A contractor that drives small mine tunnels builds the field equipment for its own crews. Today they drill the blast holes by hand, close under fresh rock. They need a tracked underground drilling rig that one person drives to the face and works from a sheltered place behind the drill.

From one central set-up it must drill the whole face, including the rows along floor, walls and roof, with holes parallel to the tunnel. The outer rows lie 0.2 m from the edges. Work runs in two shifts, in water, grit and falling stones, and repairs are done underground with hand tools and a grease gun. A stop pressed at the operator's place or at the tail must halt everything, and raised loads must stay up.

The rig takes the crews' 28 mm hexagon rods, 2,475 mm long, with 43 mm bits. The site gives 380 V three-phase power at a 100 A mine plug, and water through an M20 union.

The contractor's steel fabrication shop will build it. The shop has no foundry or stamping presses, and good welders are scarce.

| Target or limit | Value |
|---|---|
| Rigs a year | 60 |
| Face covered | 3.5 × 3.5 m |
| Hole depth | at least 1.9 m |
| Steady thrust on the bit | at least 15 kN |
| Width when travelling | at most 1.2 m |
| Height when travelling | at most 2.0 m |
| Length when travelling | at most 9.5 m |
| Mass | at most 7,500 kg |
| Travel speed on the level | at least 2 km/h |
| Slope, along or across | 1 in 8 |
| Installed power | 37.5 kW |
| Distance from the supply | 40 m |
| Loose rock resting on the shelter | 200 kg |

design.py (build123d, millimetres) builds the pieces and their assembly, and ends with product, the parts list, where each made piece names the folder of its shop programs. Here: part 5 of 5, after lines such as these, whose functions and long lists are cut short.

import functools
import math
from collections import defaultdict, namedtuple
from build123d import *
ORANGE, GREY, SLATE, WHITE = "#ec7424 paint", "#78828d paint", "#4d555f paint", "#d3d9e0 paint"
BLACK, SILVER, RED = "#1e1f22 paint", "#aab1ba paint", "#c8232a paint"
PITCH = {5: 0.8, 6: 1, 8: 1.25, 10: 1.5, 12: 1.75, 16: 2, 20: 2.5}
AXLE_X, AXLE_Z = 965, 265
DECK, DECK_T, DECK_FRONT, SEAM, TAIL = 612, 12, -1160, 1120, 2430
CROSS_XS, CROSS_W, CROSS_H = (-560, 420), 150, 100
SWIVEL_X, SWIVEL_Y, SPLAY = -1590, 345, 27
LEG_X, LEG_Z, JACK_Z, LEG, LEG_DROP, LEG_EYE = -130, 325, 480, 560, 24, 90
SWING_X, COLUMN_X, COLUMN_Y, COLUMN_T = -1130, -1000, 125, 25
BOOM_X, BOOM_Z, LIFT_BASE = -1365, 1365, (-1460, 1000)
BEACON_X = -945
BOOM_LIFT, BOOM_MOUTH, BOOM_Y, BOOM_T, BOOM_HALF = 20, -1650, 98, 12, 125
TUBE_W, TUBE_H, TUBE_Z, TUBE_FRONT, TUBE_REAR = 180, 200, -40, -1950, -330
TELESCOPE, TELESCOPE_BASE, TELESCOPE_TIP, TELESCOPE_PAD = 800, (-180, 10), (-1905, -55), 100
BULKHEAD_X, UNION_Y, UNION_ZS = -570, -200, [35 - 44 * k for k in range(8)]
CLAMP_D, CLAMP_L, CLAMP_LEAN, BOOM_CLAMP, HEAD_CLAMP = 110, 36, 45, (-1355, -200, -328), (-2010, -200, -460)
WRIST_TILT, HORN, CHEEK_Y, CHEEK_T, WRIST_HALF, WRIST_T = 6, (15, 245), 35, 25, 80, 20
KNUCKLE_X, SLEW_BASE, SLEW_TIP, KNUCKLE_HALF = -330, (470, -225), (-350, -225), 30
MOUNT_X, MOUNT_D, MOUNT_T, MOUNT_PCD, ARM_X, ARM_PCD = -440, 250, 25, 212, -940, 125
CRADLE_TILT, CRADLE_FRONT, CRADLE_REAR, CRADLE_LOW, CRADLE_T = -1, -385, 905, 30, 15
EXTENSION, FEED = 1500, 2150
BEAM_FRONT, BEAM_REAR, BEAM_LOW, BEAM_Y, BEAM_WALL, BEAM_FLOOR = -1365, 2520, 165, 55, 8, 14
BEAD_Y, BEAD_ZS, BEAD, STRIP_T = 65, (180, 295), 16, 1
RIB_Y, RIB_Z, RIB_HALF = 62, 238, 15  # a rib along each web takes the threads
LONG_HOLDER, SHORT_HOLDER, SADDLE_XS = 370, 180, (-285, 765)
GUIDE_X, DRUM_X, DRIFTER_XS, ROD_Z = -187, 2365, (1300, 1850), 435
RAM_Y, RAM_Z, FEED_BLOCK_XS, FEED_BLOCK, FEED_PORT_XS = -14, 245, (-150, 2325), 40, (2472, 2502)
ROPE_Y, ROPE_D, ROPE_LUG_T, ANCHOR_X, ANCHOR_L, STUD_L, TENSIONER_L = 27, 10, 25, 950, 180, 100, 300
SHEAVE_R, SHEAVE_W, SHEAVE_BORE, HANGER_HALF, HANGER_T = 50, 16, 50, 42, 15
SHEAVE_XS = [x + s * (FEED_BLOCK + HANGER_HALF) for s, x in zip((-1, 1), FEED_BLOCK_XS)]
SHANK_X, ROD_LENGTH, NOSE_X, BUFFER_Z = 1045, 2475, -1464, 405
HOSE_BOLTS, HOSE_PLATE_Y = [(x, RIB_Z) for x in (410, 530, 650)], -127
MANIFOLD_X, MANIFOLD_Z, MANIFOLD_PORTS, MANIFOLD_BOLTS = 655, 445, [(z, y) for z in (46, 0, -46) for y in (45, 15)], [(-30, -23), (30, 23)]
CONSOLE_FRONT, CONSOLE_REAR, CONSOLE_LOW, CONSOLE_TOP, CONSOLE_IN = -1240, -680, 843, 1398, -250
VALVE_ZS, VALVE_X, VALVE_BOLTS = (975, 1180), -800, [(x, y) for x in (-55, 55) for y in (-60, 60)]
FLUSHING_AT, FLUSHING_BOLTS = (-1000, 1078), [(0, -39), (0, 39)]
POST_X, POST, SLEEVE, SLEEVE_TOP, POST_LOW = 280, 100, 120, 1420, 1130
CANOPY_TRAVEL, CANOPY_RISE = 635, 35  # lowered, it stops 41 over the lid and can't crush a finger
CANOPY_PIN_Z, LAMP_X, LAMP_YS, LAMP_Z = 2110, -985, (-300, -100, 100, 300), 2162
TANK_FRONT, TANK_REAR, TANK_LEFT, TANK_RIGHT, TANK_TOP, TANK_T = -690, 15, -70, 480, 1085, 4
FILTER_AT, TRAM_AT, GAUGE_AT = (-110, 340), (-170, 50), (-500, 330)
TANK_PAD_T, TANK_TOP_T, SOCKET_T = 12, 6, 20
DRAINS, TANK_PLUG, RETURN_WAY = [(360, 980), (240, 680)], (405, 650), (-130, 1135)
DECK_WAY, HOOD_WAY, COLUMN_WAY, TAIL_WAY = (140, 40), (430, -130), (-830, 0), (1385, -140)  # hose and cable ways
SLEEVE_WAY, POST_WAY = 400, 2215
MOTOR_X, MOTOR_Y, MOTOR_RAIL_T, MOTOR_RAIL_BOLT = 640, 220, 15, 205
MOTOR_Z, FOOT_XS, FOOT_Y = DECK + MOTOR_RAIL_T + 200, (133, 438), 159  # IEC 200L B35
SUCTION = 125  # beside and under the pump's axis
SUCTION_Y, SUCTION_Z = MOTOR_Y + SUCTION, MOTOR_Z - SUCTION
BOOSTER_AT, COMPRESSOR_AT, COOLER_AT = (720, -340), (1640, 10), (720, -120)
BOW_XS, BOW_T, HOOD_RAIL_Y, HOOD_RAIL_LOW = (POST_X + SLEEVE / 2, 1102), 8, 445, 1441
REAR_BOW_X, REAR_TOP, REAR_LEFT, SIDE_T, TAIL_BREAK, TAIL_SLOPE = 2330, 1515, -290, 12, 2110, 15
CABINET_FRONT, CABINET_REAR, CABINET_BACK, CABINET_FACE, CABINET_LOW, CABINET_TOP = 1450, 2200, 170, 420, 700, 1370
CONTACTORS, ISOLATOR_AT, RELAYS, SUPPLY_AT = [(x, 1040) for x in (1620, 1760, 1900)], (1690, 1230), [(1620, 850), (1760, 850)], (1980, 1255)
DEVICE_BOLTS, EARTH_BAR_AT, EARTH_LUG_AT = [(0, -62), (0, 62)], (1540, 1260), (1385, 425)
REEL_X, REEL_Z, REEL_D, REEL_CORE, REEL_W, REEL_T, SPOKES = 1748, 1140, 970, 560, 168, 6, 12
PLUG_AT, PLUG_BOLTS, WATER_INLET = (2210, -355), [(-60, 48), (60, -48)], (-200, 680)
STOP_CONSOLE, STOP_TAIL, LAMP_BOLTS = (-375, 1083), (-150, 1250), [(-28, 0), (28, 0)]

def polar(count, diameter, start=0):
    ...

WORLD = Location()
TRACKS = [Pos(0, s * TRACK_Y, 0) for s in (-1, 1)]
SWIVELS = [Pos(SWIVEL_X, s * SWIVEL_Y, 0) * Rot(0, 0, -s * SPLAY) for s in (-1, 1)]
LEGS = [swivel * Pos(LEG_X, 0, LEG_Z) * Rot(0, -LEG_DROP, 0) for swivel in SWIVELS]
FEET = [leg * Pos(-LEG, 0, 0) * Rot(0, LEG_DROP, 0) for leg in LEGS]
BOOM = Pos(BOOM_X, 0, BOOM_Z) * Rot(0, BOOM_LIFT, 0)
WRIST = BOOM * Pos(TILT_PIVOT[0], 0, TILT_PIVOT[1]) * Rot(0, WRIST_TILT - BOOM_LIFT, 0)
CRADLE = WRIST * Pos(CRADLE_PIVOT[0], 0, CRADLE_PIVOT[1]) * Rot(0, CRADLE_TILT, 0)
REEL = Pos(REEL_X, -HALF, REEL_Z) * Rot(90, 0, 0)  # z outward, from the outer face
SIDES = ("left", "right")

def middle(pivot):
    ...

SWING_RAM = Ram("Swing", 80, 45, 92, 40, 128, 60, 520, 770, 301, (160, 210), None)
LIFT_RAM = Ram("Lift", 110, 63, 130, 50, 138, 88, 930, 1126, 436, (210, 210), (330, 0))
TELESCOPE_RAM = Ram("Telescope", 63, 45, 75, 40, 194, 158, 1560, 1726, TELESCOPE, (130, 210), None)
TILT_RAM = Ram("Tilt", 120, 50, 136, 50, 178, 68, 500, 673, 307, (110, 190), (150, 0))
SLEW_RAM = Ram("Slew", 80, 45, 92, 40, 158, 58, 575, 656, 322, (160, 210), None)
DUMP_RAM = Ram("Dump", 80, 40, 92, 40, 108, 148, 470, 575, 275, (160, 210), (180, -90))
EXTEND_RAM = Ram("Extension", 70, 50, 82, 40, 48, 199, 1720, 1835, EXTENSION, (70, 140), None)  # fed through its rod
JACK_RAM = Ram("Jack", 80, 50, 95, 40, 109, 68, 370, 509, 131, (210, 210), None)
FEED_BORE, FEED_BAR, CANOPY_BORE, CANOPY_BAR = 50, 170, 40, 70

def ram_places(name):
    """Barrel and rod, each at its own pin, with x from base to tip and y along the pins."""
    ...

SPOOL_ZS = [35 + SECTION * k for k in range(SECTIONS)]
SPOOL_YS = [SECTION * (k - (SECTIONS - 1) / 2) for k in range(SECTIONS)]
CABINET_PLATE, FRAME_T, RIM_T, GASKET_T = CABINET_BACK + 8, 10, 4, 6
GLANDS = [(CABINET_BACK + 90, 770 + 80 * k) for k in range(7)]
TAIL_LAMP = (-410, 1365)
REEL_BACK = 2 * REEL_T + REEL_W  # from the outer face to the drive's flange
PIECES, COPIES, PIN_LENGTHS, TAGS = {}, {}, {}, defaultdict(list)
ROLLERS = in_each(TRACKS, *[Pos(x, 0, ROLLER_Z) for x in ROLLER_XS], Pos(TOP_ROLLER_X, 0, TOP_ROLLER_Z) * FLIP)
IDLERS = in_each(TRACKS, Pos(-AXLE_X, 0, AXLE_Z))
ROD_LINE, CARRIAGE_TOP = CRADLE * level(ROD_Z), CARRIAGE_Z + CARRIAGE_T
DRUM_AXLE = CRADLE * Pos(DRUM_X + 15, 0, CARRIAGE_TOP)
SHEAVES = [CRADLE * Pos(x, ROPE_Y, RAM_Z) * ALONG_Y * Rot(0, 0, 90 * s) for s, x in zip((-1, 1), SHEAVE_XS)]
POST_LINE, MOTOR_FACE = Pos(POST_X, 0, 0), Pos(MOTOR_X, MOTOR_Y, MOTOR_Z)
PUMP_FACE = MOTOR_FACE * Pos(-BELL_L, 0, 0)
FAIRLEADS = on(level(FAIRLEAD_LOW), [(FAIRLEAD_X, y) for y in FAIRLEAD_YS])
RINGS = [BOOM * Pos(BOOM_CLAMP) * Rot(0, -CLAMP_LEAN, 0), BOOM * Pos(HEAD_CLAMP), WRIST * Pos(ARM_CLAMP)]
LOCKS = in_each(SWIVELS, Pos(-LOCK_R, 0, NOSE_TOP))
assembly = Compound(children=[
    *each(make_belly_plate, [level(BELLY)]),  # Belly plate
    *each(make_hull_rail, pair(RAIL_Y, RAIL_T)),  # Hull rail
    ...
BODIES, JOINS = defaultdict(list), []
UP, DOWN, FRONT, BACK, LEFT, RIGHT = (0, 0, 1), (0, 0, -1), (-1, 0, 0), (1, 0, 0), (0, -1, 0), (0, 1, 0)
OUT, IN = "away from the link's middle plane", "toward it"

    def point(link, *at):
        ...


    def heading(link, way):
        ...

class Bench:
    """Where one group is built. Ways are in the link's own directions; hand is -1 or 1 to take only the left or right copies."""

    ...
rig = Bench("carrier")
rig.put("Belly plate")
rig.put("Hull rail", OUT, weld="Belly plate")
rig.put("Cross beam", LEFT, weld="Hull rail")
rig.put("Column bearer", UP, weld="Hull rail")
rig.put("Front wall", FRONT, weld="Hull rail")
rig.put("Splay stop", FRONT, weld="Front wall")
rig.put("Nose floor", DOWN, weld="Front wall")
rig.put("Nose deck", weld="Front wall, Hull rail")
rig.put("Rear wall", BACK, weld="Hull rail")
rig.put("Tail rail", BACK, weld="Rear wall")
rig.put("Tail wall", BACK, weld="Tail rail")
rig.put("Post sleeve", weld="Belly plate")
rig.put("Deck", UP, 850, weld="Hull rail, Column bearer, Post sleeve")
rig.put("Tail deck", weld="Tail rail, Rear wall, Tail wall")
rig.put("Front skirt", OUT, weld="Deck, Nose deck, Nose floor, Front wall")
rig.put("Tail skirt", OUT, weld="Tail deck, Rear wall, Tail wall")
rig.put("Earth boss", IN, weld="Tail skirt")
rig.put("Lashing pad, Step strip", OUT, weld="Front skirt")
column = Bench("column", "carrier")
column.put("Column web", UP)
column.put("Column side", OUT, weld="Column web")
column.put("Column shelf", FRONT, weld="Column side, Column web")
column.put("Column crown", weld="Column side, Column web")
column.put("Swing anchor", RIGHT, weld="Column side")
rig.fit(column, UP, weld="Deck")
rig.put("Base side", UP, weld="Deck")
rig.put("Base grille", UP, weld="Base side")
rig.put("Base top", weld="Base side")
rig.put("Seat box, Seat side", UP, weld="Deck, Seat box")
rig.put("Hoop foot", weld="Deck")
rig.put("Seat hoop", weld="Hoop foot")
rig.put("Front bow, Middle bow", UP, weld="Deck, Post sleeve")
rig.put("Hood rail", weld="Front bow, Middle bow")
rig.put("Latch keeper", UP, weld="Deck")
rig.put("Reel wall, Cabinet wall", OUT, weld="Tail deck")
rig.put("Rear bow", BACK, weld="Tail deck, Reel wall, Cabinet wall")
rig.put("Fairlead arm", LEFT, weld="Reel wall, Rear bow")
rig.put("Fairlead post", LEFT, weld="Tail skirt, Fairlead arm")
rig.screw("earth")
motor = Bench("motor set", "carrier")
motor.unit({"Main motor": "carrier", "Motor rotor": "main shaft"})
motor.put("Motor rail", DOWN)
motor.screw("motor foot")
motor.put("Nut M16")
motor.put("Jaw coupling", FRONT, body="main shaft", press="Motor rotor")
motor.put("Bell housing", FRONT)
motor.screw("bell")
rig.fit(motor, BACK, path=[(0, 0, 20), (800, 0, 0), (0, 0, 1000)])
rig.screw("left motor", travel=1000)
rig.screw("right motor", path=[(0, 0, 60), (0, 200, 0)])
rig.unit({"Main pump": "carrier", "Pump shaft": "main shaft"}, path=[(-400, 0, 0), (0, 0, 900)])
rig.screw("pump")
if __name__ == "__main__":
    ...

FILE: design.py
    for n, (s, hand) in enumerate(zip((-1, 1), SIDES)):
        frame = Bench(f"{hand} track frame", "carrier", TRACKS[n], s)
        frame.put("Track top")
        frame.put("Spring seat", DOWN, weld="Track top")
        frame.put("Track side", OUT, weld="Track top, Spring seat")
        frame.put("Frame pad", OUT, weld="Track side")
        frame.put("Idler guide", FRONT, weld="Track side")
        frame.put("Drive plate", BACK, weld="Track side")
        frame.put("Roller flange", DOWN, weld="Track side")
        frame.put("Chain guard", DOWN, weld="Roller flange")
        frame.put("Roller stool", weld="Track top")
        idler = Bench(f"{hand} idler and tensioner", "carrier", hand=s)
        idler.unit({"Idler yoke": "carrier", "Idler wheel": f"{hand} idler"})
        idler.put("Track tensioner", BACK)
        idler.screw("yoke")
        frame.fit(idler, FRONT, 850)
        frame.screw("tensioner", travel=1100)
        for k in range(1, 7):
            frame.unit({f"Roller axle-{6 * n + k}": "carrier", f"Roller shell-{6 * n + k}": f"{hand} roller {k}"}, DOWN if k < 6 else UP, 170)
        frame.screw("roller")
        frame.unit({"Drive motor": "carrier", "Drive hub": f"{hand} sprocket"})
        frame.screw("drive")
        frame.put("Sprocket", travel=170, body=f"{hand} sprocket")
        frame.screw("sprocket", body=f"{hand} sprocket")
        frame.unit({"Track chain": "carrier"}, in_place="opened")
        frame.put("Tensioner hatch")
        frame.screw("hatch")
        rig.hand = s
        rig.fit(frame, (0, s, 0), 420)
        for end, x in zip(("front", "rear"), CROSS_XS):
            rig.screw(f"{end} frame", path=[(0, -s * 120, 0), (0, 0, 120), (AXLE_X - x, 0, 0), (0, -s * 80, 0), (0, 0, -500)])

        fork = Bench(f"{hand} fork", link=SWIVELS[n], hand=s)
        fork.put(f"{hand} swivel boss")
        fork.put("Fork floor", DOWN, weld=f"{hand} swivel boss")
        fork.put("Fork top", weld=f"{hand} swivel boss")
        fork.put("Fork cheek", OUT, weld="Fork floor, Fork top")
        fork.bush(f"{hand} swivel")
        leg = Bench(f"{hand} leg", link=LEGS[n], hand=s)
        leg.put(f"{hand} leg boss")
        leg.put("Leg side", OUT, weld=f"{hand} leg boss")
        leg.put("Leg web", FRONT, 560, weld="Leg side")
        leg.bush(f"{hand} leg")
        foot = Bench(f"{hand} foot", link=FEET[n], hand=s)
        foot.put("Foot pad")
        foot.put("Foot lug", UP, weld="Foot pad")
        leg.fit(foot, DOWN, 120)
        leg.pin(f"{hand} foot")
        fork.fit(leg, FRONT, 200)
        fork.pin(f"{hand} leg")
        fork.ram(f"{hand} jack", FRONT, 200)
        fork.pin(f"{hand} jack base")
        fork.pin(f"{hand} jack tip", body=f"{hand} leg")
        rig.fit(fork, FRONT, 250)
        rig.pin(f"{hand} swivel")
        rig.put("Lock pin", body=f"{hand} lock")
    rig.hand = 0

    tank = Bench("tank", "carrier")
    tank.put("Tank floor")
    tank.put("Tank side, Tank front, Tank back", UP, weld="Tank floor, Tank side")
    tank.put("Suction stub, Tank socket", BACK, weld="Tank back")
    tank.put("Tank top", weld="Tank side, Tank front, Tank back")
    tank.put("Tank pad", weld="Tank top")
    tank.put("Drain plug, Return filter, Tank breather, Tramming valve")
    tank.screw("tank top", "breather")
    shield = Bench("filter shield", "carrier")
    shield.put("Filter shield")
    shield.put("Shield side", weld="Filter shield")
    tank.fit(shield, UP)
    tank.screw("shield")
    rig.fit(tank, UP)
    rig.screw("tank")
    for union, way in zip(TAGS["drain unions"], ((0, 250, 0), (0, -150, 0))):
        rig.unit({union: "carrier"}, path=[(110, 0, 0), way, (0, 0, 950)])
    rig.put("Oil cooler, Compressor")
    rig.screw("oil cooler", "compressor")
    rig.unit({"Water pump": "carrier"}, path=[(0, 0, 30), (0, -300, 0)])
    rig.screw("water pump", travel=700)
    cabinet = Bench("cabinet", "carrier")
    cabinet.put("Cabinet back")
    cabinet.put("Cabinet front, Cabinet rear, Cabinet shelf, Cabinet frame", RIGHT, weld="Cabinet back, Cabinet front, Cabinet rear")
    cabinet.put("Cabinet rim", RIGHT, weld="Cabinet frame")
    cabinet.put("Isolator, Contactor, Motor starter, Motor relay, Stop relay, Power supply, Earth bar")
    cabinet.screw("device")
    cabinet.put("Cable gland")
    cabinet.unit({"Gland nut": "carrier"}, path=[(45, 0, 0), (0, 300, 0)])
    cabinet.put("Cabinet gasket", RIGHT, glue="Cabinet frame")
    rig.fit(cabinet, UP, 950)
    rig.put("Earth lug")
    rig.screw("cabinet")
    panel = Bench("cabinet door", "carrier")
    panel.put("Cabinet door, Isolator handle")
    panel.screw("isolator")
    rig.fit(panel, RIGHT, 100)
    rig.screw("cabinet door")
    console = Bench("console", "carrier")
    console.put("Console floor")
    console.put("Console wall", UP, weld="Console floor")
    console.put("Console roof", LEFT, weld="Console wall, Console floor")
    console.put("Console stile", weld="Console floor")
    for valve in TAGS["Valve bank"]:
        console.unit({valve: "carrier"}, path=[[-420, 0, 0], [-200, 0, 0]])
    console.put("Control station")
    console.screw("valve", "station")
    console.put("Flushing valve")
    console.screw("flushing")
    rig.fit(console, UP)
    rig.screw("console")

    bracket = Bench("swing bracket")
    bracket.put("Bracket web")
    for k, (end, way) in enumerate((("lower", DOWN), ("upper", UP)), 1):
        bracket.put(f"Bracket deck-{k}", way, weld="Bracket web")
        bracket.put(f"{end} swing boss", way, weld="Bracket deck")
    bracket.put("Bracket side", OUT, weld="Bracket deck, Bracket web")
    bracket.put("boom boss", travel=200, weld="Bracket side")
    bracket.put("Bracket front", FRONT, weld="Bracket side")
    bracket.put("Guard arm", RIGHT, weld="Bracket side")
    bracket.put("Swing guard", RIGHT, weld="Guard arm")
    bracket.put("Guard cap", FRONT, weld="Swing guard")
    bracket.bush("lower swing", "upper swing", "boom")
    bracket.ram("swing", BACK, 650)
    bracket.pin("swing base")
    rig.fit(bracket, FRONT, 400)
    rig.pin("lower swing", spare=14)
    rig.pin("upper swing", "swing tip")

    boom = Bench("outer boom", link=BOOM)
    boom.put("Boom bottom")
    boom.put("Boom side", OUT, weld="Boom bottom")
    boom.put("Boom top", weld="Boom side")
    boom.put("Boom collar", FRONT, weld="Boom side, Boom top, Boom bottom")
    boom.put("Foot eye", weld="Boom side")
    boom.put("Telescope pad", OUT, weld="Boom side")
    boom.put("Lift lug", DOWN, weld="Boom bottom")
    boom.put("Hose bulkhead, Hanger stud-1", LEFT, weld="Boom side")
    boom.put("Boom hanger", weld="Hanger stud")
    boom.put("Hose ring-1", DOWN, weld="Boom hanger")
    boom.put("Wear pad-2, Wear pad-4, Wear pad-1, Wear pad-3", FRONT, 520)
    boom.screw("pad")
    boom.put("boom unions, boom union nuts", travel=110)
    inner = Bench("inner boom", link=BOOM)
    inner.put("Inner boom")
    inner.put("Head plate", OUT, weld="Inner boom")
    inner.put("Head tie", BACK, 450, weld="Head plate")
    inner.put("Hanger stud-2", weld="Head plate")
    inner.put("Stud cap", weld="Hanger stud")
    ring = Bench("head ring", "inner boom", BOOM)
    ring.put("Hose ring-2")
    ring.put("Ring lug", UP, weld="Hose ring")
    inner.fit(ring, DOWN)
    inner.unit({"Ring sling": "inner boom"}, in_place="threaded")
    JOINS += [["Ring sling-1", other, "linked"] for other in ("Hanger stud-2", "Ring lug-1")]
    inner.ram("telescope", BACK, 1700)
    inner.pin("telescope tip")
    boom.fit(inner, FRONT, 1600)
    boom.put("Guide plug")
    boom.pin("telescope base")
    rig.fit(boom, heading(BOOM, FRONT), 300)
    rig.pin("boom", body="outer boom")
    rig.ram("lift", heading(BOOM, (-1, 0, -1)), 300)
    rig.pin("lift base", body="swing bracket")
    rig.pin("lift tip", body="outer boom")

    wrist = Bench("wrist", link=WRIST)
    wrist.put("Wrist web")
    wrist.put("Wrist cheek", OUT, weld="Wrist web")
    wrist.put("tilt boss", travel=200, weld="Wrist cheek")
    wrist.put("Wrist plate", FRONT, 300, weld="Wrist cheek, Wrist web")
    wrist.put("Box back, Box front", LEFT, 200, weld="Wrist plate")
    wrist.bush("tilt")
    knuckle = Bench("knuckle", link=WRIST)
    knuckle.put("knuckle boss")
    knuckle.put("Knuckle arm-1", DOWN, 80, weld="knuckle boss")
    knuckle.put("Knuckle arm-2", UP, 80, weld="knuckle boss")
    knuckle.put("Roll mount", FRONT, weld="Knuckle arm")
    knuckle.bush("knuckle")
    knuckle.unit({"Roll housing": "knuckle", "Roll shaft": "arm"}, FRONT)
    knuckle.screw("actuator")
    knuckle.put("Roll cowl", LEFT)
    knuckle.screw("cowl")
    wrist.fit(knuckle, FRONT, 200)
    wrist.pin("knuckle")
    wrist.ram("slew", BACK, 950)
    wrist.pin("slew base")
    wrist.pin("slew tip", body="knuckle")
    rig.fit(wrist, heading(WRIST, FRONT), 700)
    rig.link = WRIST
    rig.pin("tilt", body="inner boom")
    rig.ram("tilt", UP, 300)
    rig.pin("tilt base", body="inner boom")
    rig.pin("tilt tip", body="wrist")

    arm = Bench("arm", link=WRIST)
    arm.put("Arm plate")
    arm.put("Arm shell, Arm cheek", FRONT, weld="Arm plate, Arm shell")
    arm.put("Arm web", DOWN, 60, weld="Arm cheek")
    arm.put("cradle boss", travel=210, weld="Arm cheek")
    arm.put("Arm hanger", DOWN, weld="Arm shell")
    arm.put("Hose ring-3", DOWN, weld="Arm hanger")
    arm.bush("cradle")
    rig.fit(arm, FRONT)
    rig.screw("arm", body="arm")
    cradle = Bench("cradle", link=CRADLE)
    cradle.put("Cradle floor")
    cradle.put("Cradle side", OUT, weld="Cradle floor")
    cradle.put("Cradle tie", DOWN, weld="Cradle side")
    cradle.put("Cradle doubler", OUT, weld="Cradle side")
    cradle.put("Dump lug", DOWN, weld="Cradle floor")
    cradle.put("Saddle", weld="Cradle side")
    cradle.put("Saddle rib", OUT, weld="Cradle side")
    cradle.ram("dump", DOWN)
    cradle.pin("dump base")
    rig.link = CRADLE
    rig.fit(cradle, UP, 300)
    rig.pin("cradle", body="cradle")
    rig.pin("dump tip", body="arm")

    def holders(bench, length, numbers, body):
        for k in numbers:
            bench.put(f"Liner {length}-{k}, Holder {length}-{k}", OUT, body=body)

    feed = Bench("feed beam", link=CRADLE)
    feed.put("Feed beam")
    feed.put("Wear strip", FRONT, BEAM_REAR - BEAM_FRONT + 10)
    feed.put("Rope anchor", UP, 150)
    feed.screw("anchor")
    feed.put("anchor studs")
    feed.unit({"Feed barrel": "feed barrel", "Feed rod": "feed beam"}, UP, 150)
    for k, (name, fitting) in enumerate((("Guide carriage", "Guide post"), ("Drum carriage", "Drum axle")), 1):
        slide = Bench(name.lower(), "feed barrel", CRADLE)
        slide.put(name)
        slide.put(fitting, UP, weld=name)
        slide.put(f"Sheave hanger-{k}", DOWN, weld=name)
        slide.put(f"Sheave axle-{k}", weld="Sheave hanger")
        slide.put(f"Sheave-{k}", body=f"sheave {k}")
        slide.put(f"Flush nipple-{k}, Sheave washer-{k}")
        slide.screw(f"sheave {k}")
        feed.fit(slide, UP, 160)
    feed.screw("feed block", body="feed barrel")
    feed.put("Bush 40x20-2", body="feed barrel", press="Guide post")
    holders(feed, SHORT_HOLDER, range(1, 5), "feed barrel")
    feed.screw("guide liner", "guide holder", body="feed barrel")
    feed.put("Hose drum", body="hose drum")
    feed.put("Drum washer", body="feed barrel")
    feed.screw("drum", body="feed barrel")
    slide = Bench("drifter carriage", "drifter", CRADLE)
    slide.put("Drifter carriage")
    slide.put("Rope lug", DOWN, weld="Drifter carriage")
    slide.put("lug stud, Rope tensioner")
    feed.fit(slide, UP, 100)
    holders(feed, SHORT_HOLDER, range(5, 9), "drifter")
    feed.screw("drifter liner", "drifter holder", body="drifter")
    feed.unit({"Drifter body, Impact piston": "drifter", "Drifter shank": "drill string"}, UP)
    feed.screw("drifter", body="drifter")
    head = Bench("nose", "feed beam", CRADLE)
    head.put("Front plate")
    head.put("Nose cheek, Nose plate", FRONT, weld="Front plate, Nose cheek")
    head.put("Bush 40x20-1", press="Front plate")
    head.put("Nose buffer")
    head.screw("buffer")
    feed.fit(head, FRONT)
    feed.screw("front plate")
    feed.put("Rod coupling", FRONT, body="drill string")
    feed.put("Drill rod", FRONT, 2600, body="drill string")
    feed.put("Drill bit", FRONT, 140, body="drill string")
    rail = Bench("feed rail", "feed beam", CRADLE)
    rail.put("Feed rail")
    rail.put("Rail foot", RIGHT, weld="Feed rail")
    feed.fit(rail, LEFT)
    feed.screw("rail", travel=50)
    lugs = Bench("extension bracket", "feed beam", CRADLE)
    lugs.put("Extension foot")
    lugs.put("Extension lug", DOWN, weld="Extension foot")
    feed.fit(lugs, DOWN)
    feed.screw("extension foot")
    rig.ram("extension", FRONT, path=[heading(CRADLE, (-330, 0, 0)), heading(CRADLE, (0, 0, 200))])
    rig.pin("extension tip", body="cradle")
    holders(rig, LONG_HOLDER, range(1, 5), "cradle")
    rig.screw("saddle liner", "saddle", body="cradle")
    rig.fit(feed, FRONT, 3700)
    tail = Bench("feed tail", "feed beam", CRADLE)
    tail.put("Rear plate")
    tail.put("Rear guard", BACK, weld="Rear plate")
    rig.fit(tail, BACK)
    rig.screw("rear plate", "feed rod", body="feed beam")
    rig.pin("extension base", body="feed beam")
    rig.put("Hose spacer, Hose plate, Hose manifold", body="feed beam")
    rig.screw("hose plate", "manifold", body="feed beam")

    rig.link = WORLD
    rig.unit({"Reel motor": "carrier", "Reel shaft": "reel"}, RIGHT, path=[[0, 60, 0], [0, 0, 500]])
    rig.screw("reel drive", path=[(0, 280, 0), (0, 0, 600)])
    rig.unit({"Supply plug": "carrier"}, path=[(-250, 0, 0), (0, -250, 0)])
    rig.screw("plug")
    reel = Bench("reel")
    reel.put("Inner flange")
    reel.put("Reel core", weld="Inner flange")
    reel.put("Outer flange", weld="Reel core")
    reel.unit({"Cable coil": "reel"}, in_place="wound")
    rig.fit(reel, LEFT)
    rig.screw("reel", body="reel")
    rig.put("Hub cap", body="reel")
    rig.screw("cap", body="reel")
    for k in (1, 2):
        rig.unit({f"Fairlead axle-{k}": "carrier", f"Fairlead roller-{k}": f"fairlead roller {k}"}, BACK)
    rig.screw("fairlead")
    rig.unit({"Lamp body-5, Lamp lens-5": "carrier"})
    rig.put("Stop button, Seat, Beacon")
    rig.put("inlet union, inlet nut", travel=110)
    rig.put("Extinguisher", UP)
    rig.screw("seat", path=[(0, 0, -40), (225, 0, 0), (0, -400, 0)])
    rig.screw("tail", "beacon", "bottle")
    lid = Bench("lid", "carrier")
    lid.put("Hood lid, Eye bolt, Nut M12")
    for s, hand in zip((-1, 1), SIDES):
        panel = Bench(f"{hand} door", "carrier", hand=s)
        panel.put(f"{hand.capitalize()} door")
        panel.put("Door latch")
        panel.screw("latch")
        panel.put("Latch tongue", IN)
        panel.screw("tongue")
        rig.fit(panel, UP, path=[(0, 0, 14), (0, s * 100, 0)])
    rig.screw("door")
    rig.fit(lid, UP)
    rig.put("Rear lid, Tail lid")
    rig.put("Side panel", RIGHT)
    rig.screw("lid", "rear lid", "panel")
    panel = Bench("console door", "carrier")
    panel.put("Console door, Door handle, Console lever")
    panel.screw("handle")
    rig.fit(panel, LEFT)
    rig.screw("console door")
    rig.unit({"Canopy barrel": "carrier", "Canopy rod": "canopy"}, UP, 1350)
    rig.screw("post")
    canopy = Bench("canopy")
    canopy.put("Canopy roof")
    canopy.put("Canopy post, Canopy beam, Canopy rib, Canopy back, Lamp bar", DOWN, weld="Canopy roof, Canopy beam")
    canopy.put("Canopy cheek", OUT, weld="Canopy post")
    for k in range(1, 5):
        canopy.unit({f"Lamp body-{k}, Lamp lens-{k}": "canopy"})
    canopy.screw("lamp")
    rig.fit(canopy, UP, 1050)
    rig.pin("canopy", body="canopy")

    # ------------------------------------------------------------ Joints and drives
    JOINTS, LOOPS, MOTORS = [], [], []

    def joint(kind, name, on, moves, link, at, way, span=None, **words):
        JOINTS.append({"name": name, "type": kind, "on": on, "moves": moves, "at": point(link, *at), "axis": heading(link, way), **({"range": list(span)} if span else {}), **words})

    def drive(name, fixed, moving, rated, speed, peak=None, brake=True):
        """An oil drive is rated at its relief valve, so it has no higher peak. Its brake is the load-holding valve; that of a track is a disc pack."""
        MOTORS.append({"joint": name, "by": [fixed, moving], "rated": round(rated), "peak": round(peak or rated), "speed": speed, "brake": brake})

    def force(bar, bore, rod=0):
        return bar / 10 * math.pi / 4 * (bore ** 2 - rod ** 2)

    def cylinder(name, ram, axis, base_body, tip_body, speed, pivot=None, pulls=False):
        """The barrel swings on its base pin, the rod slides in it, and its tip pin closes the loop.
        The rating is the force that carries the load times its lever as drawn; the lever is shorter toward the ends of the range"""
        base, tip = ram_places(name)
        length = (tip.position - base.position).length
        joint("hinge", f"{name} barrel", base_body, f"{name} barrel", base, (0, 0, 0), RIGHT)
        joint("slide", f"{name} stroke", f"{name} barrel", f"{name} rod", base, (0, 0, 0), BACK, (round(ram.closed - length, 2), round(ram.closed + ram.stroke - length, 2)))
        LOOPS.append({"between": [f"{name} rod", tip_body], "at": point(tip, 0, 0, 0), "axis": heading(tip, RIGHT)})
        lever = abs((base.inverse() * middle(pivot)).position.Z) / 1000 if pivot else 1
        drive(axis, TAGS[f"{name} barrel"][0], TAGS[f"{name} rod"][0], force(ram.bar[pulls], ram.bore, ram.rod * pulls) * lever, speed)

    for n, (s, hand) in enumerate(zip((-1, 1), SIDES)):
        joint("hinge", f"{hand} track", "carrier", f"{hand} sprocket", TRACKS[n], (AXLE_X, 0, AXLE_Z), LEFT)
        drive(f"{hand} track", f"Drive motor-{n + 1}", f"Drive hub-{n + 1}", 8330, 190)
        joint("hinge", f"{hand} idler", "carrier", f"{hand} idler", IDLERS[n], (0, 0, 0), LEFT)
        for k in range(6):
            joint("hinge", f"{hand} roller {k + 1}", "carrier", f"{hand} roller {k + 1}", ROLLERS[6 * n + k], (0, 0, 0), LEFT)
        joint("slide", f"{hand} lock", "carrier", f"{hand} lock", LOCKS[n], (0, 0, 0), UP, (0, 80), loose=True)
        joint("hinge", f"{hand} splay", "carrier", f"{hand} fork", SWIVELS[n], (0, 0, LEG_Z), (0, 0, -s), (-SPLAY, 0), holds_by=[f"Lock pin-{n + 1}", f"Fork top-{n + 1}"], after={f"{hand} lock": 80, f"{hand} outrigger": 44})
        joint("hinge", f"{hand} outrigger", f"{hand} fork", f"{hand} leg", LEGS[n], (0, 0, 0), RIGHT, (-6, 44))
        cylinder(f"{hand} jack", JACK_RAM, f"{hand} outrigger", f"{hand} fork", f"{hand} leg", 12, f"{hand} leg")
        joint("hinge", f"{hand} foot", f"{hand} leg", f"{hand} foot", FEET[n], (0, 0, 0), RIGHT, (-20, 20), holds_by="load", after={f"{hand} outrigger": 20})
    joint("hinge", "boom swing", "carrier", "swing bracket", WORLD, (SWING_X, 0, BOOM_Z), UP, (-31, 31))
    cylinder("swing", SWING_RAM, "boom swing", "swing bracket", "carrier", 8, "upper swing", pulls=True)
    joint("hinge", "boom lift", "swing bracket", "outer boom", BOOM, (0, 0, 0), RIGHT, (-16 - BOOM_LIFT, 55 - BOOM_LIFT))
    cylinder("lift", LIFT_RAM, "boom lift", "swing bracket", "outer boom", 6, "boom")
    joint("slide", "telescope", "outer boom", "inner boom", BOOM, (BOOM_MOUTH, 0, TUBE_Z), FRONT, (0, TELESCOPE))
    cylinder("telescope", TELESCOPE_RAM, "telescope", "outer boom", "inner boom", 100)
    # The feed tilts 16 up and 75 down from the boom's line; its cylinder would stand dead at 102. The cradle tilt adds 90 for floor holes.
    joint("hinge", "feed tilt", "inner boom", "wrist", WRIST, (0, 0, 0), RIGHT, (-75 + BOOM_LIFT - WRIST_TILT, 16 + BOOM_LIFT - WRIST_TILT))

    cylinder("tilt", TILT_RAM, "feed tilt", "inner boom", "wrist", 8, "tilt", pulls=True)
    joint("hinge", "feed swing", "wrist", "knuckle", WRIST, (KNUCKLE_X, 0, 0), UP, (-45, 45))
    cylinder("slew", SLEW_RAM, "feed swing", "wrist", "knuckle", 8, "knuckle", pulls=True)
    joint("hinge", "roll-over", "knuckle", "arm", WRIST, (ARM_X, 0, 0), FRONT, (-180, 180))
    drive("roll-over", "Roll housing-1", "Roll shaft-1", 7000, 18)
    joint("hinge", "cradle tilt", "arm", "cradle", CRADLE, (0, 0, 0), LEFT, (-4 + CRADLE_TILT, 90 + CRADLE_TILT))
    cylinder("dump", DUMP_RAM, "cradle tilt", "cradle", "arm", 8, "cradle", pulls=True)
    joint("slide", "feed extension", "cradle", "feed beam", CRADLE, (0, 0, BEAD_ZS[0]), FRONT, (0, EXTENSION))
    cylinder("extension", EXTEND_RAM, "feed extension", "feed beam", "cradle", 100)
    joint("slide", "drifter feed", "feed beam", "drifter", CRADLE, (DRIFTER_XS[0], 0, BEAD_ZS[1]), FRONT, (0, FEED))
    joint("slide", "feed stroke", "feed beam", "feed barrel", CRADLE, (GUIDE_X, RAM_Y, RAM_Z), FRONT, (0, FEED / 2))
    drive("feed stroke", "Feed rod-1", "Feed barrel-1", force(FEED_BAR, FEED_BORE), 125)
    joint("hinge", "rod rotation", "drifter", "drill string", ROD_LINE, (1350, 0, 0), BACK)
    drive("rod rotation", "Drifter body-1", "Drifter shank-1", 325, 1500, brake=False)
    for k in (1, 2):
        joint("hinge", f"sheave {k}", "feed barrel", f"sheave {k}", SHEAVES[k - 1], (0, 0, 0), UP)
        joint("hinge", f"fairlead roller {k}", "carrier", f"fairlead roller {k}", FAIRLEADS[k - 1], (0, 0, 150), UP)
    joint("hinge", "hose drum", "feed barrel", "hose drum", DRUM_AXLE, (0, 0, 130), UP)
    joint("slide", "canopy", "carrier", "canopy", POST_LINE, (0, 0, SLEEVE_TOP), UP, (CANOPY_RISE - CANOPY_TRAVEL, CANOPY_RISE))
    drive("canopy", "Canopy barrel-1", "Canopy rod-1", force(CANOPY_BAR, CANOPY_BORE), 60)
    joint("hinge", "main shaft", "carrier", "main shaft", MOTOR_FACE, (0, 0, 0), BACK)
    drive("main shaft", "Main motor-1", "Motor rotor-1", 195, 8820, 430, brake=False)
    joint("hinge", "reel", "carrier", "reel", REEL, (0, 0, -REEL_BACK), UP)
    drive("reel", "Reel motor-1", "Reel shaft-1", 400, 90, brake=False)


    # ------------------------------------------------------------ Hoses, ropes and wiring
    CABLES = []
    HOSE, RED_HOSE, YELLOW, EARTH, ROPE = "black rubber", "#4a1c18 rubber", "#d2a83c rubber", "#7fb53c plastic", "steel"

    def via(body, *points, link=WORLD):
        return [(body, (link * Pos(p)).position) for p in points]

    def deck(*points):
        return via("carrier", *points)

    def tangents(stops):
        chords = [(b - a) / (b - a).length ** 2 for (_, a), (_, b) in zip(stops, stops[1:])]
        return [(a + b).normalized() for a, b in zip(chords[:1] + chords, chords + chords[-1:])]

    def beside(stops, aside, above=0):
        """A run next to another: moved along y, and square to itself in the upright plane."""
        return [(body, p + Vector(0, aside, 0) + Vector(way.Z, 0, -way.X).normalized() * above) for (body, p), way in zip(stops, tangents(stops))]

    def bundled(stops, aside, above):
        """A hose at its seat in a bundle, whose section stays round where it runs askew."""
        run, up = [], Vector(UP)
        for (body, p), way in zip(stops, tangents(stops)):
            up = (up - way * up.dot(way) + Vector(way.Z, 0, -way.X) / 2).normalized()
            run.append((body, p + way.cross(up) * aside + up * above))
        return run

    def between(first, last, share):
        return [(body, a + (b - a) * share) for (body, a), (_, b) in zip(first, last)]

    def clipped(stops):
        """A long run is held straight to within 150 of its ends."""
        held = stops[:1]
        for (first, a), (last, b) in zip(stops, stops[1:]):
            step = (b - a).normalized() * 150
            held += [(first, a + step), (last, b - step)] * ((b - a).length > 480) + [(last, b)]
        return held

    def cable(d, stops, finish=HOSE, ways=None):
        stops = stops if ways else clipped(stops)
        CABLES.append({"d": d, "finish": finish, "through": [[body, [round(v, 1) for v in p], [round(v, 3) for v in way]] for (body, p), way in zip(stops, ways or tangents(stops))]})

    def console_port(bank, section, up):
        y, z = CONSOLE_IN - 6 - SPOOL_ZS[section], VALVE_ZS[bank] + 27 * up
        return deck((VALVE_X - 75, y, z), (VALVE_X - 160, y, z))

    def flushing_port(medium, up):
        """Water is 0 and air is 1; each goes in below and comes out above."""
        x, y, z = FLUSHING_AT[0] - 45, CONSOLE_IN - 46 - 38 * medium, FLUSHING_AT[1] + 15 * up
        return deck((x, y, z), (x - 50, y, z))

    def tramming_port(y, up):
        """From the valve's rear face down through the deck."""
        x, y, z = TRAM_AT[0] + 42, TRAM_AT[1] + y, TANK_TOP + 50 + 18 * up
        return deck((x, y, z), (-10, y, z), (70 + 8 * up, y, 1080 + 5 * up), (100 + 18 * up, y, 900), (125 + 18 * up, 1.3 * y - 35, DECK))

    LOW_LOOP = [deck((-1130, -295, 1275), (-1285, -290, 1195)) + via("swing bracket", (-1400, -275, 1030), (-1550, -255, 975)) + via("outer boom", (-1670, -230, 1160), (-1675, -210, 1420)),
                deck((-1130, -420, 1170), (-1305, -425, 1080)) + via("swing bracket", (-1410, -405, 920), (-1590, -355, 845)) + via("outer boom", (-1780, -280, 930), (-1800, -215, 1140))]
    FAN = [via("outer boom", (-2320, UNION_Y, 1665), (-2580, UNION_Y, 1615)), via("outer boom", (-2280, UNION_Y, 1430), (-2560, UNION_Y, 1535))]
    # The first loop pays out for the telescope, the second for feed tilt, feed swing and roll-over together, the arc round the arm for the extension.
    # The loops hang askew under the boom, and the arc bows out to the left
    BUNDLE = (via("outer boom", (CLAMP_L, 0, 0), (-CLAMP_L, 0, 0), link=RINGS[0]) + via("outer boom", (-2905, -275, 1375), (-2965, -325, 1210), (-3060, -240, 1060))
              + via("inner boom", (-3190, -70, 1090), (-3205, 30, 1290), (-3225, -70, 1485)) + via("inner boom", (CLAMP_L, 0, 0), (-CLAMP_L, 0, 0), link=RINGS[1])
              + via("inner boom", (-3635, -295, 1610), (-3780, -425, 1510), (-3930, -380, 1380))
              + via("arm", (-4070, -190, 1350), (-4160, 45, 1450), (-4175, 190, 1650), (-4245, 120, 1835)) + via("arm", (CLAMP_L, 0, 0), (-CLAMP_L, 0, 0), link=RINGS[2])
              + via("arm", (-4605, -70, 1980), (-4690, -240, 2075), (-4675, -385, 2200), (-4555, -430, 2325)) + via("cradle", (-4335, -365, 2530)) + via("feed beam", (-4105, -240, 2725)))
    PAST_HEAD, PAST_WRIST, PAST_ARM = 11, 12, 23  # stops of the bundle after which pairs leave it
    MAIN_SEATS = sorted([(0, 0), *polar(7, 47, 90)], key=lambda seat: -seat[1])
    PILOT_SEATS = polar(10, 78, 18)
    PILOT_LOOP = deck((-1150, -380, 1010), (-1300, -370, 930)) + via("swing bracket", (-1480, -330, 810), (-1740, -320, 780))
    PILOT_RISE = via("outer boom", (-1910, -330, 950), (-1945, -320, 1230), (-2090, -290, 1375), (-2330, -235, 1400), (-2580, UNION_Y, 1520))

    # Impact and its return, rotation both ways, water and air go on to the drifter; the last two hoses feed it along.
    for k, (z, seat) in enumerate(zip(UNION_ZS, MAIN_SEATS)):
        share, face = k / (len(UNION_ZS) - 1), BULKHEAD_X + 15
        start = flushing_port(k % 2, 1) + between(*LOW_LOOP, share)[1:] if k // 2 == 2 else console_port(1, k // 2, 1 - 2 * (k % 2)) + between(*LOW_LOOP, share)
        cable(20, start + via("outer boom", (face + 115, UNION_Y, z), (face + 75, UNION_Y, z), link=BOOM), RED_HOSE if k in (3, 6) else HOSE)
        run = via("outer boom", (face - 85, UNION_Y, z), (face - 150, UNION_Y, z), link=BOOM) + between(*FAN, share) + bundled(BUNDLE, *seat)
        if k < len(MANIFOLD_PORTS):
            y, z = HOSE_PLATE_Y - 10 - MANIFOLD_PORTS[k][1], MANIFOLD_Z + MANIFOLD_PORTS[k][0]
            cable(20, run + via("feed beam", (400, y - 20, z - 55), (540, y, z), (MANIFOLD_X - 50, y, z), link=CRADLE))
            x, r, high = DRUM_X + 15, 95, CARRIAGE_TOP + 180 - 20 * k
            round_drum = [(x + r * math.sin(t), -r * math.cos(t), high) for t in (math.radians(a) for a in (15, 45, 75, 105, 135, 165, 195))]
            port = (1950, 55 - 30 * (k % 2), ROD_Z + 50 - 20 * k)
            cable(20, via("feed beam", (MANIFOLD_X + 50, y, z), (MANIFOLD_X + 200, y, z), link=CRADLE) + via("feed barrel", (x - 300, -135, high), *round_drum, link=CRADLE)
                  + via("drifter", (port[0] + 90, *port[1:]), port, link=CRADLE))
        else:
            x, z = FEED_PORT_XS[k % 2], RIB_Z + 22 * (2 * k - 13)
            cable(20, run + via("feed beam", (380, -190, z + 35), (750, -170, z + 40), (1300, -150, z + 10), (2150, -160, z), (x - 115, -195, z), (x - 22, -160, RIB_Z + (z - RIB_Z) / 3),
                                (x, -85, RIB_Z), (x, RAM_Y - 30, RIB_Z), link=CRADLE))

    # Twin hoses to the load-holding valve of each positioning cylinder
    HEAD_LOOP = via("inner boom", (-3650, -235, 1755), (-3580, -335, 1880))
    BRANCHES = [
        ((0, 3), PAST_HEAD - 1, HEAD_LOOP + via("wrist", (-3250, -350, 2040), (-3020, -320, 2230)) + via("tilt barrel", (-2820, -200, 2255)) + via("tilt barrel", (205, -70, 170), (150, -10, TILT_RAM.tube / 2 + 28), link=ram_places("tilt")[0])),
        ((0, 4), PAST_HEAD - 1, HEAD_LOOP + via("wrist", (60, -365, -70), link=WRIST) + via("slew barrel", (270, -335, 0), (300, -271, 0), link=WRIST)),
        ((0, 5), PAST_WRIST, via("knuckle", (-3960, -395, 1565), (-3745, -230, 1765), (-3705, -110, 1945)) + via("knuckle", (-490, -46, -80), link=WRIST)),
        ((1, 4), PAST_ARM, via("cradle", (60, -170, -60), (260, -85, 5), (790, -88, -5), (842, -84, 18), link=CRADLE) + via("extension rod", (852, -78, 66), link=CRADLE)),
        ((1, 5), PAST_ARM, via("arm", (-4300, -190, 2440), (-4200, -160, 2350), (-4110, -150, 2260), (-4000, -150, 2295)) + via("dump barrel", (-3890, -134, 2420), (-3853, -74, 2451))),
    ]
    FOOT_BRANCHES = [
        ((0, 0), deck((-1200, -295, 930), (-1310, -210, 850), (-1330, 0, 790), (-1330, 200, 810)) + via("swing barrel", (-1380, 275, 890), (-1450, 280, 926), (-1530, 280, 928))),
        ((0, 1), PILOT_LOOP[:3] + via("lift barrel", (-1700, -230, 960), (-1725, -130, 1180), (-1720, -25, 1215))),
        ((0, 2), PILOT_LOOP[:3] + via("outer boom", (-1640, -200, 980)) + via("outer boom", (-190, -110, -260), (-225, -20, -150), link=BOOM) + via("telescope barrel", (-250, 0, -29), link=BOOM)),
    ]
    for up in (1, -1):
        for n, (section, leaves, branch) in enumerate(BRANCHES):
            seat = PILOT_SEATS[2 * n + (up < 0)]
            cable(10, console_port(*section, up) + beside(PILOT_LOOP + PILOT_RISE, *[v / 2 for v in seat]) + bundled(BUNDLE, *seat)[:leaves] + beside(branch, 0, 6 * up))
        for n, (section, branch) in enumerate(FOOT_BRANCHES):
            cable(10, console_port(*section, up) + beside(branch, 6 * up + 24 * (n - 1) * (n > 0)), RED_HOSE)

        # From the tramming valve, inside the hull
        for s, hand, track, jack in zip((-1, 1), SIDES, SPOOL_YS[::5], SPOOL_YS[1::3]):
            y, z = s * 126, AXLE_Z + 20 * up
            cable(16, tramming_port(track, up) + deck((200 + 10 * up, y - s * 10, 480 + 15 * up), (450, y, 420 + 15 * up), (780, y, z + 15), (AXLE_X - 55, y, z)))
            barrel = ram_places(f"{hand} jack")[0]
            cable(10, tramming_port(jack, up) + beside(deck((30, s * 30 + 30, 470), (-1260, s * 30 + 30, 470), (-1400, s * 50 + 20, 560), (-1455, s * 130, 655)), 0, -8 * up)
                  + via(f"{hand} fork", (-1610, s * 270, 665 + 8 * up)) + via(f"{hand} jack barrel", (80, 12 * up, 115), (110, 12 * up, 46), link=barrel))
        cable(10, tramming_port(SPOOL_YS[2], up) + deck((130, 10 * up + 2, 470), (190, 10 * up, SLEEVE_WAY - 5), (POST_X - 23, 10 * up, SLEEVE_WAY - 5)))
        cable(12, tramming_port(SPOOL_YS[3], up) + beside(deck((200, 95, 520), (500, 80, 500), (1100, -60, 450), (1300, -110, 460), (1385, -130, 600), (1420, -110, 980), (1540, -90, REEL_Z), (REEL_X - 100, -90, REEL_Z)), 0, 8 * up))

    # Supply lines: tank, pump, valves, cooler, filter; flushing water and shank air
    NOSE_WAY = deck((-1000, -120, 470), (-1290, -100, 470), (-1405, -90, 580), (-1395, -150, 740), (-1310, -280, 880))
    TAIL_RUN = deck((TAIL_WAY[0] + 10, TAIL_WAY[1] - 20, 660), (1365, -135, 500), (1270, -105, 420), (400, -100, 400))

    def to_console(aside, above, port):
        return beside(NOSE_WAY, aside, above) + deck((-1160, port[0][1].Y, port[0][1].Z - 30)) + port[::-1]

    def pump(*points):
        return via("carrier", *points, link=PUMP_FACE)

    def drain(k):
        return deck(*[(TANK_REAR + SOCKET_T + x, *DRAINS[k]) for x in (75, 100)])

    cable(62, deck((TANK_REAR + 35, SUCTION_Y, SUCTION_Z)) + pump((-260, SUCTION, -SUCTION)))
    cable(25, pump((-186, 0, 80), (-190, 0, 180)) + deck((200, 195, 1115), (60, 152, 1152)) + tramming_port(97, 1)[1::-1])
    cable(20, pump((-290, 0, 68), (-292, 0, 130)) + deck((115, 190, 1070)) + tramming_port(97, -1)[1::-1])
    cable(25, tramming_port(-97, 1) + deck((50, -100, 465)) + to_console(10, 0, console_port(1, 0, 0)))
    cable(20, tramming_port(-97, -1) + deck((20, -80, 480)) + to_console(40, 0, console_port(0, 0, 0)))
    cable(20, console_port(0, 5, 0) + deck((-1060, -436, 1075)) + console_port(1, 5, 0)[::-1])
    cable(20, console_port(0, 4, 0) + deck((-1060, -407, 1075)) + console_port(1, 4, 0)[::-1])
    cable(30, deck((625, -120, 766), (622, -121, 790), (592, -125, 850), (515, -135, 880), (440, -145, 845), (412, -150, 760), (412, -150, DECK), (310, -160, 485)) + to_console(-30, 0, console_port(1, 3, 0)), RED_HOSE)
    cable(30, deck((820, -120, 766), (820, -120, 850), (720, -70, 1030), (520, 120, 1095), (344, 260, 1100), (100, 340, 1128), (FILTER_AT[0] + 60, FILTER_AT[1], 1130)))
    cable(25, deck((RETURN_WAY[0] - 4, TRAM_AT[1] + 115, RETURN_WAY[1]), (RETURN_WAY[0] + 2, FILTER_AT[1] - 57, RETURN_WAY[1])))
    cable(12, drain(0) + deck((195, 355, 940), (200, 338, 880)) + pump((-260, 90, 30), (-260, 62, 28)))
    cable(12, drain(1)[:1] + deck((140, 238, 680), (170, 212, 672), (174, 182, 638), (176, 170, 590), (250, 160, 500), (450, 160, 420), (780, 150, 280), (AXLE_X - 55, 126, AXLE_Z)))
    cable(12, deck(*[(AXLE_X + x, y, AXLE_Z) for x, y in ((55, -126), (90, -118), (140, -50), (140, 50), (90, 118), (55, 126))]))
    cable(8, console_port(1, 2, -1) + deck((-1000, -340, 1139), (-1012, -335, FLUSHING_AT[1] + 30)))
    cable(20, deck((REAR_BOW_X + BOW_T - 85, *WATER_INLET), (2100, *WATER_INLET), (1400, -222, 680), (1106, -215, 675), (930, -330, 660), (845, -340, 660)))
    cable(20, deck((595, -340, 660), (575, -338, 661), (478, -235, 690), (555, -135, 712)))
    cable(20, deck((885, -120, 712), (905, -120, 714), (965, -130, 742), (980, -148, 800), (950, -170, 855), (890, -185, 875), (560, -195, 830), (462, -160, 700), (455, -152, DECK), (350, -150, 440)) + to_console(-20, -35, flushing_port(0, -1)))
    cable(12, deck((1750, 10, 937), (1748, 8, 957), (1600, -90, 1010), (1420, -160, 830)) + TAIL_RUN + to_console(10, -35, flushing_port(1, -1)))

    # Two wire ropes double the feed cylinder's stroke.
    for way, x, end in ((-1, SHEAVE_XS[0], DRIFTER_XS[0] - STUD_L), (1, SHEAVE_XS[1], DRIFTER_XS[1] + ROPE_LUG_T + TENSIONER_L)):
        turns = [math.radians(a) for a in (0, 45, 90, 135, 180)]
        wrap = [(x + way * SHEAVE_R * math.sin(t), ROPE_Y, RAM_Z - SHEAVE_R * math.cos(t)) for t in turns]
        stops = via("feed beam", (ANCHOR_X + (ANCHOR_L / 2 + STUD_L) * way, ROPE_Y, RAM_Z - SHEAVE_R), link=CRADLE) + via("feed barrel", *wrap, link=CRADLE) + via("drifter", (end, ROPE_Y, RAM_Z + SHEAVE_R), link=CRADLE)
        cable(ROPE_D, stops, ROPE, [heading(CRADLE, (way * math.cos(t), 0, math.sin(t))) for t in turns[:1] + turns + turns[-1:]])

    # 380 V: plug, trailing cable, slip ring, cabinet, motors
    def gland(k, aside=0, above=0):
        y, z = GLANDS[k][0] + aside, GLANDS[k][1] + above
        return deck((CABINET_FRONT + 25, y, z), (CABINET_FRONT - 35, y, z))

    TERMINAL_Y = CABINET_PLATE + 65
    (MAIN_X, CONTACT_Z), (WATER_X, _), (AIR_X, _) = CONTACTORS
    (GUARD_X, RELAY_Z), (STOP_X, _) = RELAYS
    cable(36, deck((REEL_X - 455, -468, REEL_Z + 60), (1285, -470, 1040), (1370, -490, 790), (1540, -525, 645), (1740, -530, 622), (1930, -420, 650), (PLUG_AT[0] - 130, -358, 651), (PLUG_AT[0] - 110, PLUG_AT[1], 651)), YELLOW)
    cable(30, via("reel", (-REEL_CORE / 2 - 5, 0, -REEL_T - 45), (-190, 0, -60), (-90, 0, -60), (-15, 0, -115), (0, 0, 5 - REEL_BACK), link=REEL), YELLOW)
    cable(22, deck((REEL_X - 100, -60, REEL_Z + 5), (1540, -55, REEL_Z + 25), (1390, 0, 1170), (1320, 150, 1170)) + gland(5)[::-1] + deck((1570, 245, 1195), (ISOLATOR_AT[0] - 52, TERMINAL_Y, 1200)))
    for k, (x, z) in enumerate(CONTACTORS):
        cable(10 if k else 16, deck(*[(u, TERMINAL_Y, v) for u, v in ((ISOLATOR_AT[0] + 30 * (k - 1), 1178), (ISOLATOR_AT[0] + 30 * (k - 1) + (x - ISOLATOR_AT[0]) / 4, 1145), (x - (x - ISOLATOR_AT[0]) / 5, 1125), (x, z + 52))]))
        cable(4, deck((STOP_X + 8 * k - 8, 205, RELAY_Z + 52), ((STOP_X + x) / 2, 205, 945), (x, 205, z - 52)))
    cable(8, deck((ISOLATOR_AT[0] + 52, TERMINAL_Y, 1245), (SUPPLY_AT[0] - 55, TERMINAL_Y, 1255)))
    cable(16, deck((MAIN_X, TERMINAL_Y, CONTACT_Z - 52), (GUARD_X, TERMINAL_Y, RELAY_Z + 52)))
    cable(22, deck((GUARD_X - 27, 250, RELAY_Z)) + gland(1) + deck((1345, 262, 905), (1322, 255, 1010), (1250, 245, 1075), (1130, 225, 1080), (MOTOR_X + 370, MOTOR_Y, MOTOR_Z + 250)))
    cable(12, deck((WATER_X, 265, CONTACT_Z - 52), (1715, 275, 940)) + gland(2) + deck((1375, 190, 965), (1330, -20, 1080), (1106, -150, 1150), (900, -310, 1150), (820, -340, 1150)))
    cable(12, deck((AIR_X, CABINET_PLATE + 130, 1010), (AIR_X - 15, 340, 1010), (1830, 362, 1010), (1600, 335, 1010)) + gland(3) + deck((1380, 200, 1000), (1370, 60, 880), (1415, 10, 755), (COMPRESSOR_AT[0] - 165, 10, 742)))

    (BAR_X, BAR_Z), (LUG_X, LUG_Y), BAR_FACE = EARTH_BAR_AT, EARTH_LUG_AT, CABINET_PLATE + 22
    cable(8, deck((1490, 256, 1176), (1528, 252, 1195), (BAR_X, 230, BAR_Z - 40), (BAR_X, BAR_FACE, BAR_Z - 35)), EARTH)
    cable(8, deck((BAR_X, BAR_FACE, BAR_Z), (BAR_X - 5, 228, BAR_Z - 2), (BAR_X - 28, 255, BAR_Z - 8)) + gland(6)
          + deck((1375, 280, 1205), (1378, 318, 1100), (LUG_X, 322, 720), (LUG_X, 338, DECK + 22), (LUG_X, LUG_Y - 55, DECK + 6), (LUG_X, LUG_Y - 40, DECK + 5.5)), EARTH)

    # 24 V: lamps and beacon from the power supply; stop buttons, tank and water switches to the terminals of the stop relay
    cable(6, deck((SUPPLY_AT[0], 220, SUPPLY_AT[1] - 52), (SUPPLY_AT[0] + 5, 220, 950), (1920, 220, RELAY_Z + 5), (STOP_X + 27, 220, RELAY_Z)))
    lights, switches = [], []
    for k, seat in enumerate(polar(4, 13, 45)):
        lights.append(deck((SUPPLY_AT[0] - 40 + 9 * k, 275, SUPPLY_AT[1] - 52), (1890, 315, 1140 - 8 * k), (1560, 300, 1120 - 8 * k)) + gland(4, *seat))
        switches.append(deck((STOP_X - 14 + 9 * k, 250, RELAY_Z - 52), (1715, 255, 755 - 4 * k), (1560, 255, 755)) + gland(0, *seat))
    down = deck((1375, 170, 1060), (1385, -90, 850))
    sleeve = POST_X - POST / 2 + 14
    cable(7, lights[0] + down + beside(TAIL_RUN, 14) + deck((190, -80, 385), (160, -20, 395), (215, 0, SLEEVE_WAY + 4), (sleeve - 6, -4, SLEEVE_WAY + 14), (sleeve, -14, 455), (sleeve, -28, 560))
          + via("canopy", (sleeve, -28, 2080), (sleeve + 6, -8, 2175), (sleeve - 3, -2, POST_WAY - 8), (POST_X - POST / 2 - 14, 0, POST_WAY), (150, 0, POST_WAY + 5), (-780, 0, POST_WAY), (-890, -60, LAMP_Z), (LAMP_X + 35, LAMP_YS[1], LAMP_Z), (LAMP_X, LAMP_YS[1], LAMP_Z)))
    for a, b in zip(LAMP_YS, LAMP_YS[1:]):
        cable(6, via("canopy", (LAMP_X, a + 4, LAMP_Z), (LAMP_X + 25, a + 6, LAMP_Z), (LAMP_X + 65, (a + b) / 2, LAMP_Z), (LAMP_X + 25, b - 6, LAMP_Z), (LAMP_X, b - 4, LAMP_Z)))
    cable(7, lights[1] + beside(down + TAIL_RUN, 26) + deck((100, -85, 400), (-700, -10, 410), (-815, 0, 480), (COLUMN_WAY[0], 0, DECK), (-862, 0, 1000), (-862, 0, 1430), (-885, 0, 1472), (BEACON_X + 27, 0, 1475)))
    for start, (y, z) in ((lights[2], TAIL_LAMP), (switches[0], STOP_TAIL)):
        cable(7, start + deck((1385, 215, start[-1][1].Z + 110), (1400, 100, 1300), (2050, -100, 1330), (2215, -150, z), (REAR_BOW_X - 20, y, z), (REAR_BOW_X + BOW_T, y, z)))
    cable(7, switches[1] + deck((1370, 180, 760), (1380, -100, 740)) + beside(TAIL_RUN, 26, 12) + beside(NOSE_WAY, 30, -35) + deck((-1160, STOP_CONSOLE[0], 1060), (-800, *STOP_CONSOLE), (CONSOLE_REAR - 1, *STOP_CONSOLE)))
    cable(7, switches[2] + deck((1360, 330, 800), (1330, 370, 1040), (1106, 370, 1120), (700, 360, 1140), (344, 180, 1125), (0, 185, 1095), (-300, 182, 1110), (-420, 260, 1140), (GAUGE_AT[0] + 30, GAUGE_AT[1] - 16, 1145)))
    cable(7, switches[3] + deck((1360, 170, 730), (1320, -40, 760), (1106, -180, 950), (900, -300, 980), (BOOSTER_AT[0] + 90, BOOSTER_AT[1], 975)))
    def tapped_holes(shape):
        """The threads of a bought unit: its holes that have a screw's diameter."""
        threads = []
        for face in shape.faces().filter_by(GeomType.CYLINDER):
            d, axis = round(2 * face.radius, 2) if face.radius else 0, face.axis_of_rotation
            ends = sorted((Vector(v) - axis.position).dot(axis.direction) for v in face.vertices())
            if d in PITCH and d < 20 and face.is_circular_concave and face.area > 2 * d * (ends[-1] - ends[0]):
                threads.append({"male": False, "d": d, "pitch": PITCH[d], "from": list(axis.position + axis.direction * ends[0]), "to": list(axis.position + axis.direction * ends[-1])})
        return threads

    OUTRIGGER_PAINT = {"Boss 50x329": GREY, "Boss 40x100": SILVER, "Jack barrel": SILVER}

    def entry(name, make, sizes):
        words = {**make.entry, "finish": OUTRIGGER_PAINT.get(name, make.entry["finish"])}
        if "bought" not in words:
            return {"folder": name.lower().replace(" ", "_"), **words}
        words["bought"] = words["bought"].format(*sizes)
        if words["bought"].startswith("ISO"):
            return {"bought": words["bought"]}
        threads = words.get("threads") or tapped_holes(make(*sizes))
        return {**words, **({"threads": threads} if threads else {})}

    product = {
        "name": "Crawler face drilling rig DJ19",
        "yearly": 60,

        "pieces": {name: entry(name, *piece) for name, piece in PIECES.items()},
        "bodies": dict(BODIES),
        "joins": JOINS,
        "joints": JOINTS,
        "stops": [{"joint": f"{hand} splay", "at": at, "between": [f"Fork cheek-{cheek}", f"Splay stop-{n}"]}
                  for n, hand, cheeks in ((1, "left", (1, 2)), (2, "right", (4, 3))) for at, cheek in zip((0, -SPLAY), cheeks)],
        "loops": LOOPS,
        "drives": MOTORS,
        "couples": [
            *[{"follows": f"{hand} idler", "drive": f"{hand} track", "between": [f"Idler wheel-{n}", f"Sprocket-{n}"], "belt": f"Track chain-{n}"} for n, hand in enumerate(SIDES, 1)],
            {"follows": "drifter feed", "drive": "feed stroke", "ratio": 2, "cable": True},  # one rope pulls it forward with 16.7 kN, the other back
        ],
        "tools": [{"on": "Drill bit-1", "at": point(ROD_LINE, SHANK_X - ROD_LENGTH - 62, 0, 0), "payload_kg": 15}],
        # Mains 380 V, 3 phases, 71 A: plug, trailing cable, slip ring, isolator 100 A with earth-fault trip; then contactor and protection relay to the
        #   main motor (57 A), and a starter with its own breaker to the water pump (8 A) and to the compressor (6 A).
        # Earth: the trailing cable's fourth core ends on the earth bar. From there a core of each motor cable goes to its motor, and a strap to the lug
        #   on the deck. The bar's screws bond the cabinet; its door carries nothing live and is bonded by its screws.
        # Control 24 V, 20 A, fused: five lamps (8.3 A), beacon, stop relay and the three coils. The control station starts the motors through the stop
        #   relay; both stop buttons and the switches for oil level and temperature open it, which drops all three contactors. The water pressure switch
        #   drops only the booster's, so that the rig can travel without water.
        # Oil 220 bar: both pumps feed the tramming valve. While the rig travels, its straight-travel section joins their flows and gives each track half
        #   (53.5 L/min). While it stands, the 45 cm3 pump (66 L/min) passes through that valve and goes on to the impact spool of the upper
        #   bank: 180 bar at the drifter, 20 kW in, 13 kW out. The 28 cm3 pump (41 L/min) serves outriggers, canopy and reel, then the
        #   lower bank (swing, lift, telescope, feed tilt, feed swing, roll-over), then the rest of the upper one (rotation, flushing pilot, feed,
        #   extension, cradle tilt). The banks return through cooler and filter, the tramming valve through the filter, the case drains to the tank.
        #   The travel, positioning and canopy levers spring back. Without pressure the load-holding valves lock and the track brakes close.
        # Water: inlet, booster, oil cooler, flushing valve, drifter, rod, bit. Air: compressor with oiler, flushing valve, the drifter's front head.
        "cables": CABLES,
        "order": rig.steps,
        "show": [
            {"move": {"left splay": 0, "right splay": 0, "left outrigger": 30, "right outrigger": 30, "canopy": -300}, "seconds": 0.5},
            {"move": {"left track": 360, "right track": 360, "reel": 170}, "seconds": 0.7, "steady": True},
            {"move": {"left splay": 0, "right splay": 0, "left outrigger": 0, "right outrigger": 0, "canopy": 0}, "seconds": 0.5},
            {"move": {"boom swing": 18, "boom lift": -14, "feed tilt": 9, "feed swing": -18, "telescope": 450}, "seconds": 1.1},
            {"move": {"roll-over": 60, "feed extension": 800}, "seconds": 0.8},
            {"move": {"feed stroke": FEED / 2, "rod rotation": 2160, "main shaft": 3600}, "seconds": 1.4, "steady": True},
            {"move": {"feed stroke": 0, "feed extension": 0, "roll-over": 0}, "seconds": 0.8},
            {"move": {"boom swing": 0, "boom lift": 0, "feed tilt": 0, "feed swing": 0, "telescope": 0, "cradle tilt": 25}, "seconds": 1},
        ],
        "spec": {"grams": 6500000, "volts": 380, "watts": 37500},
    }
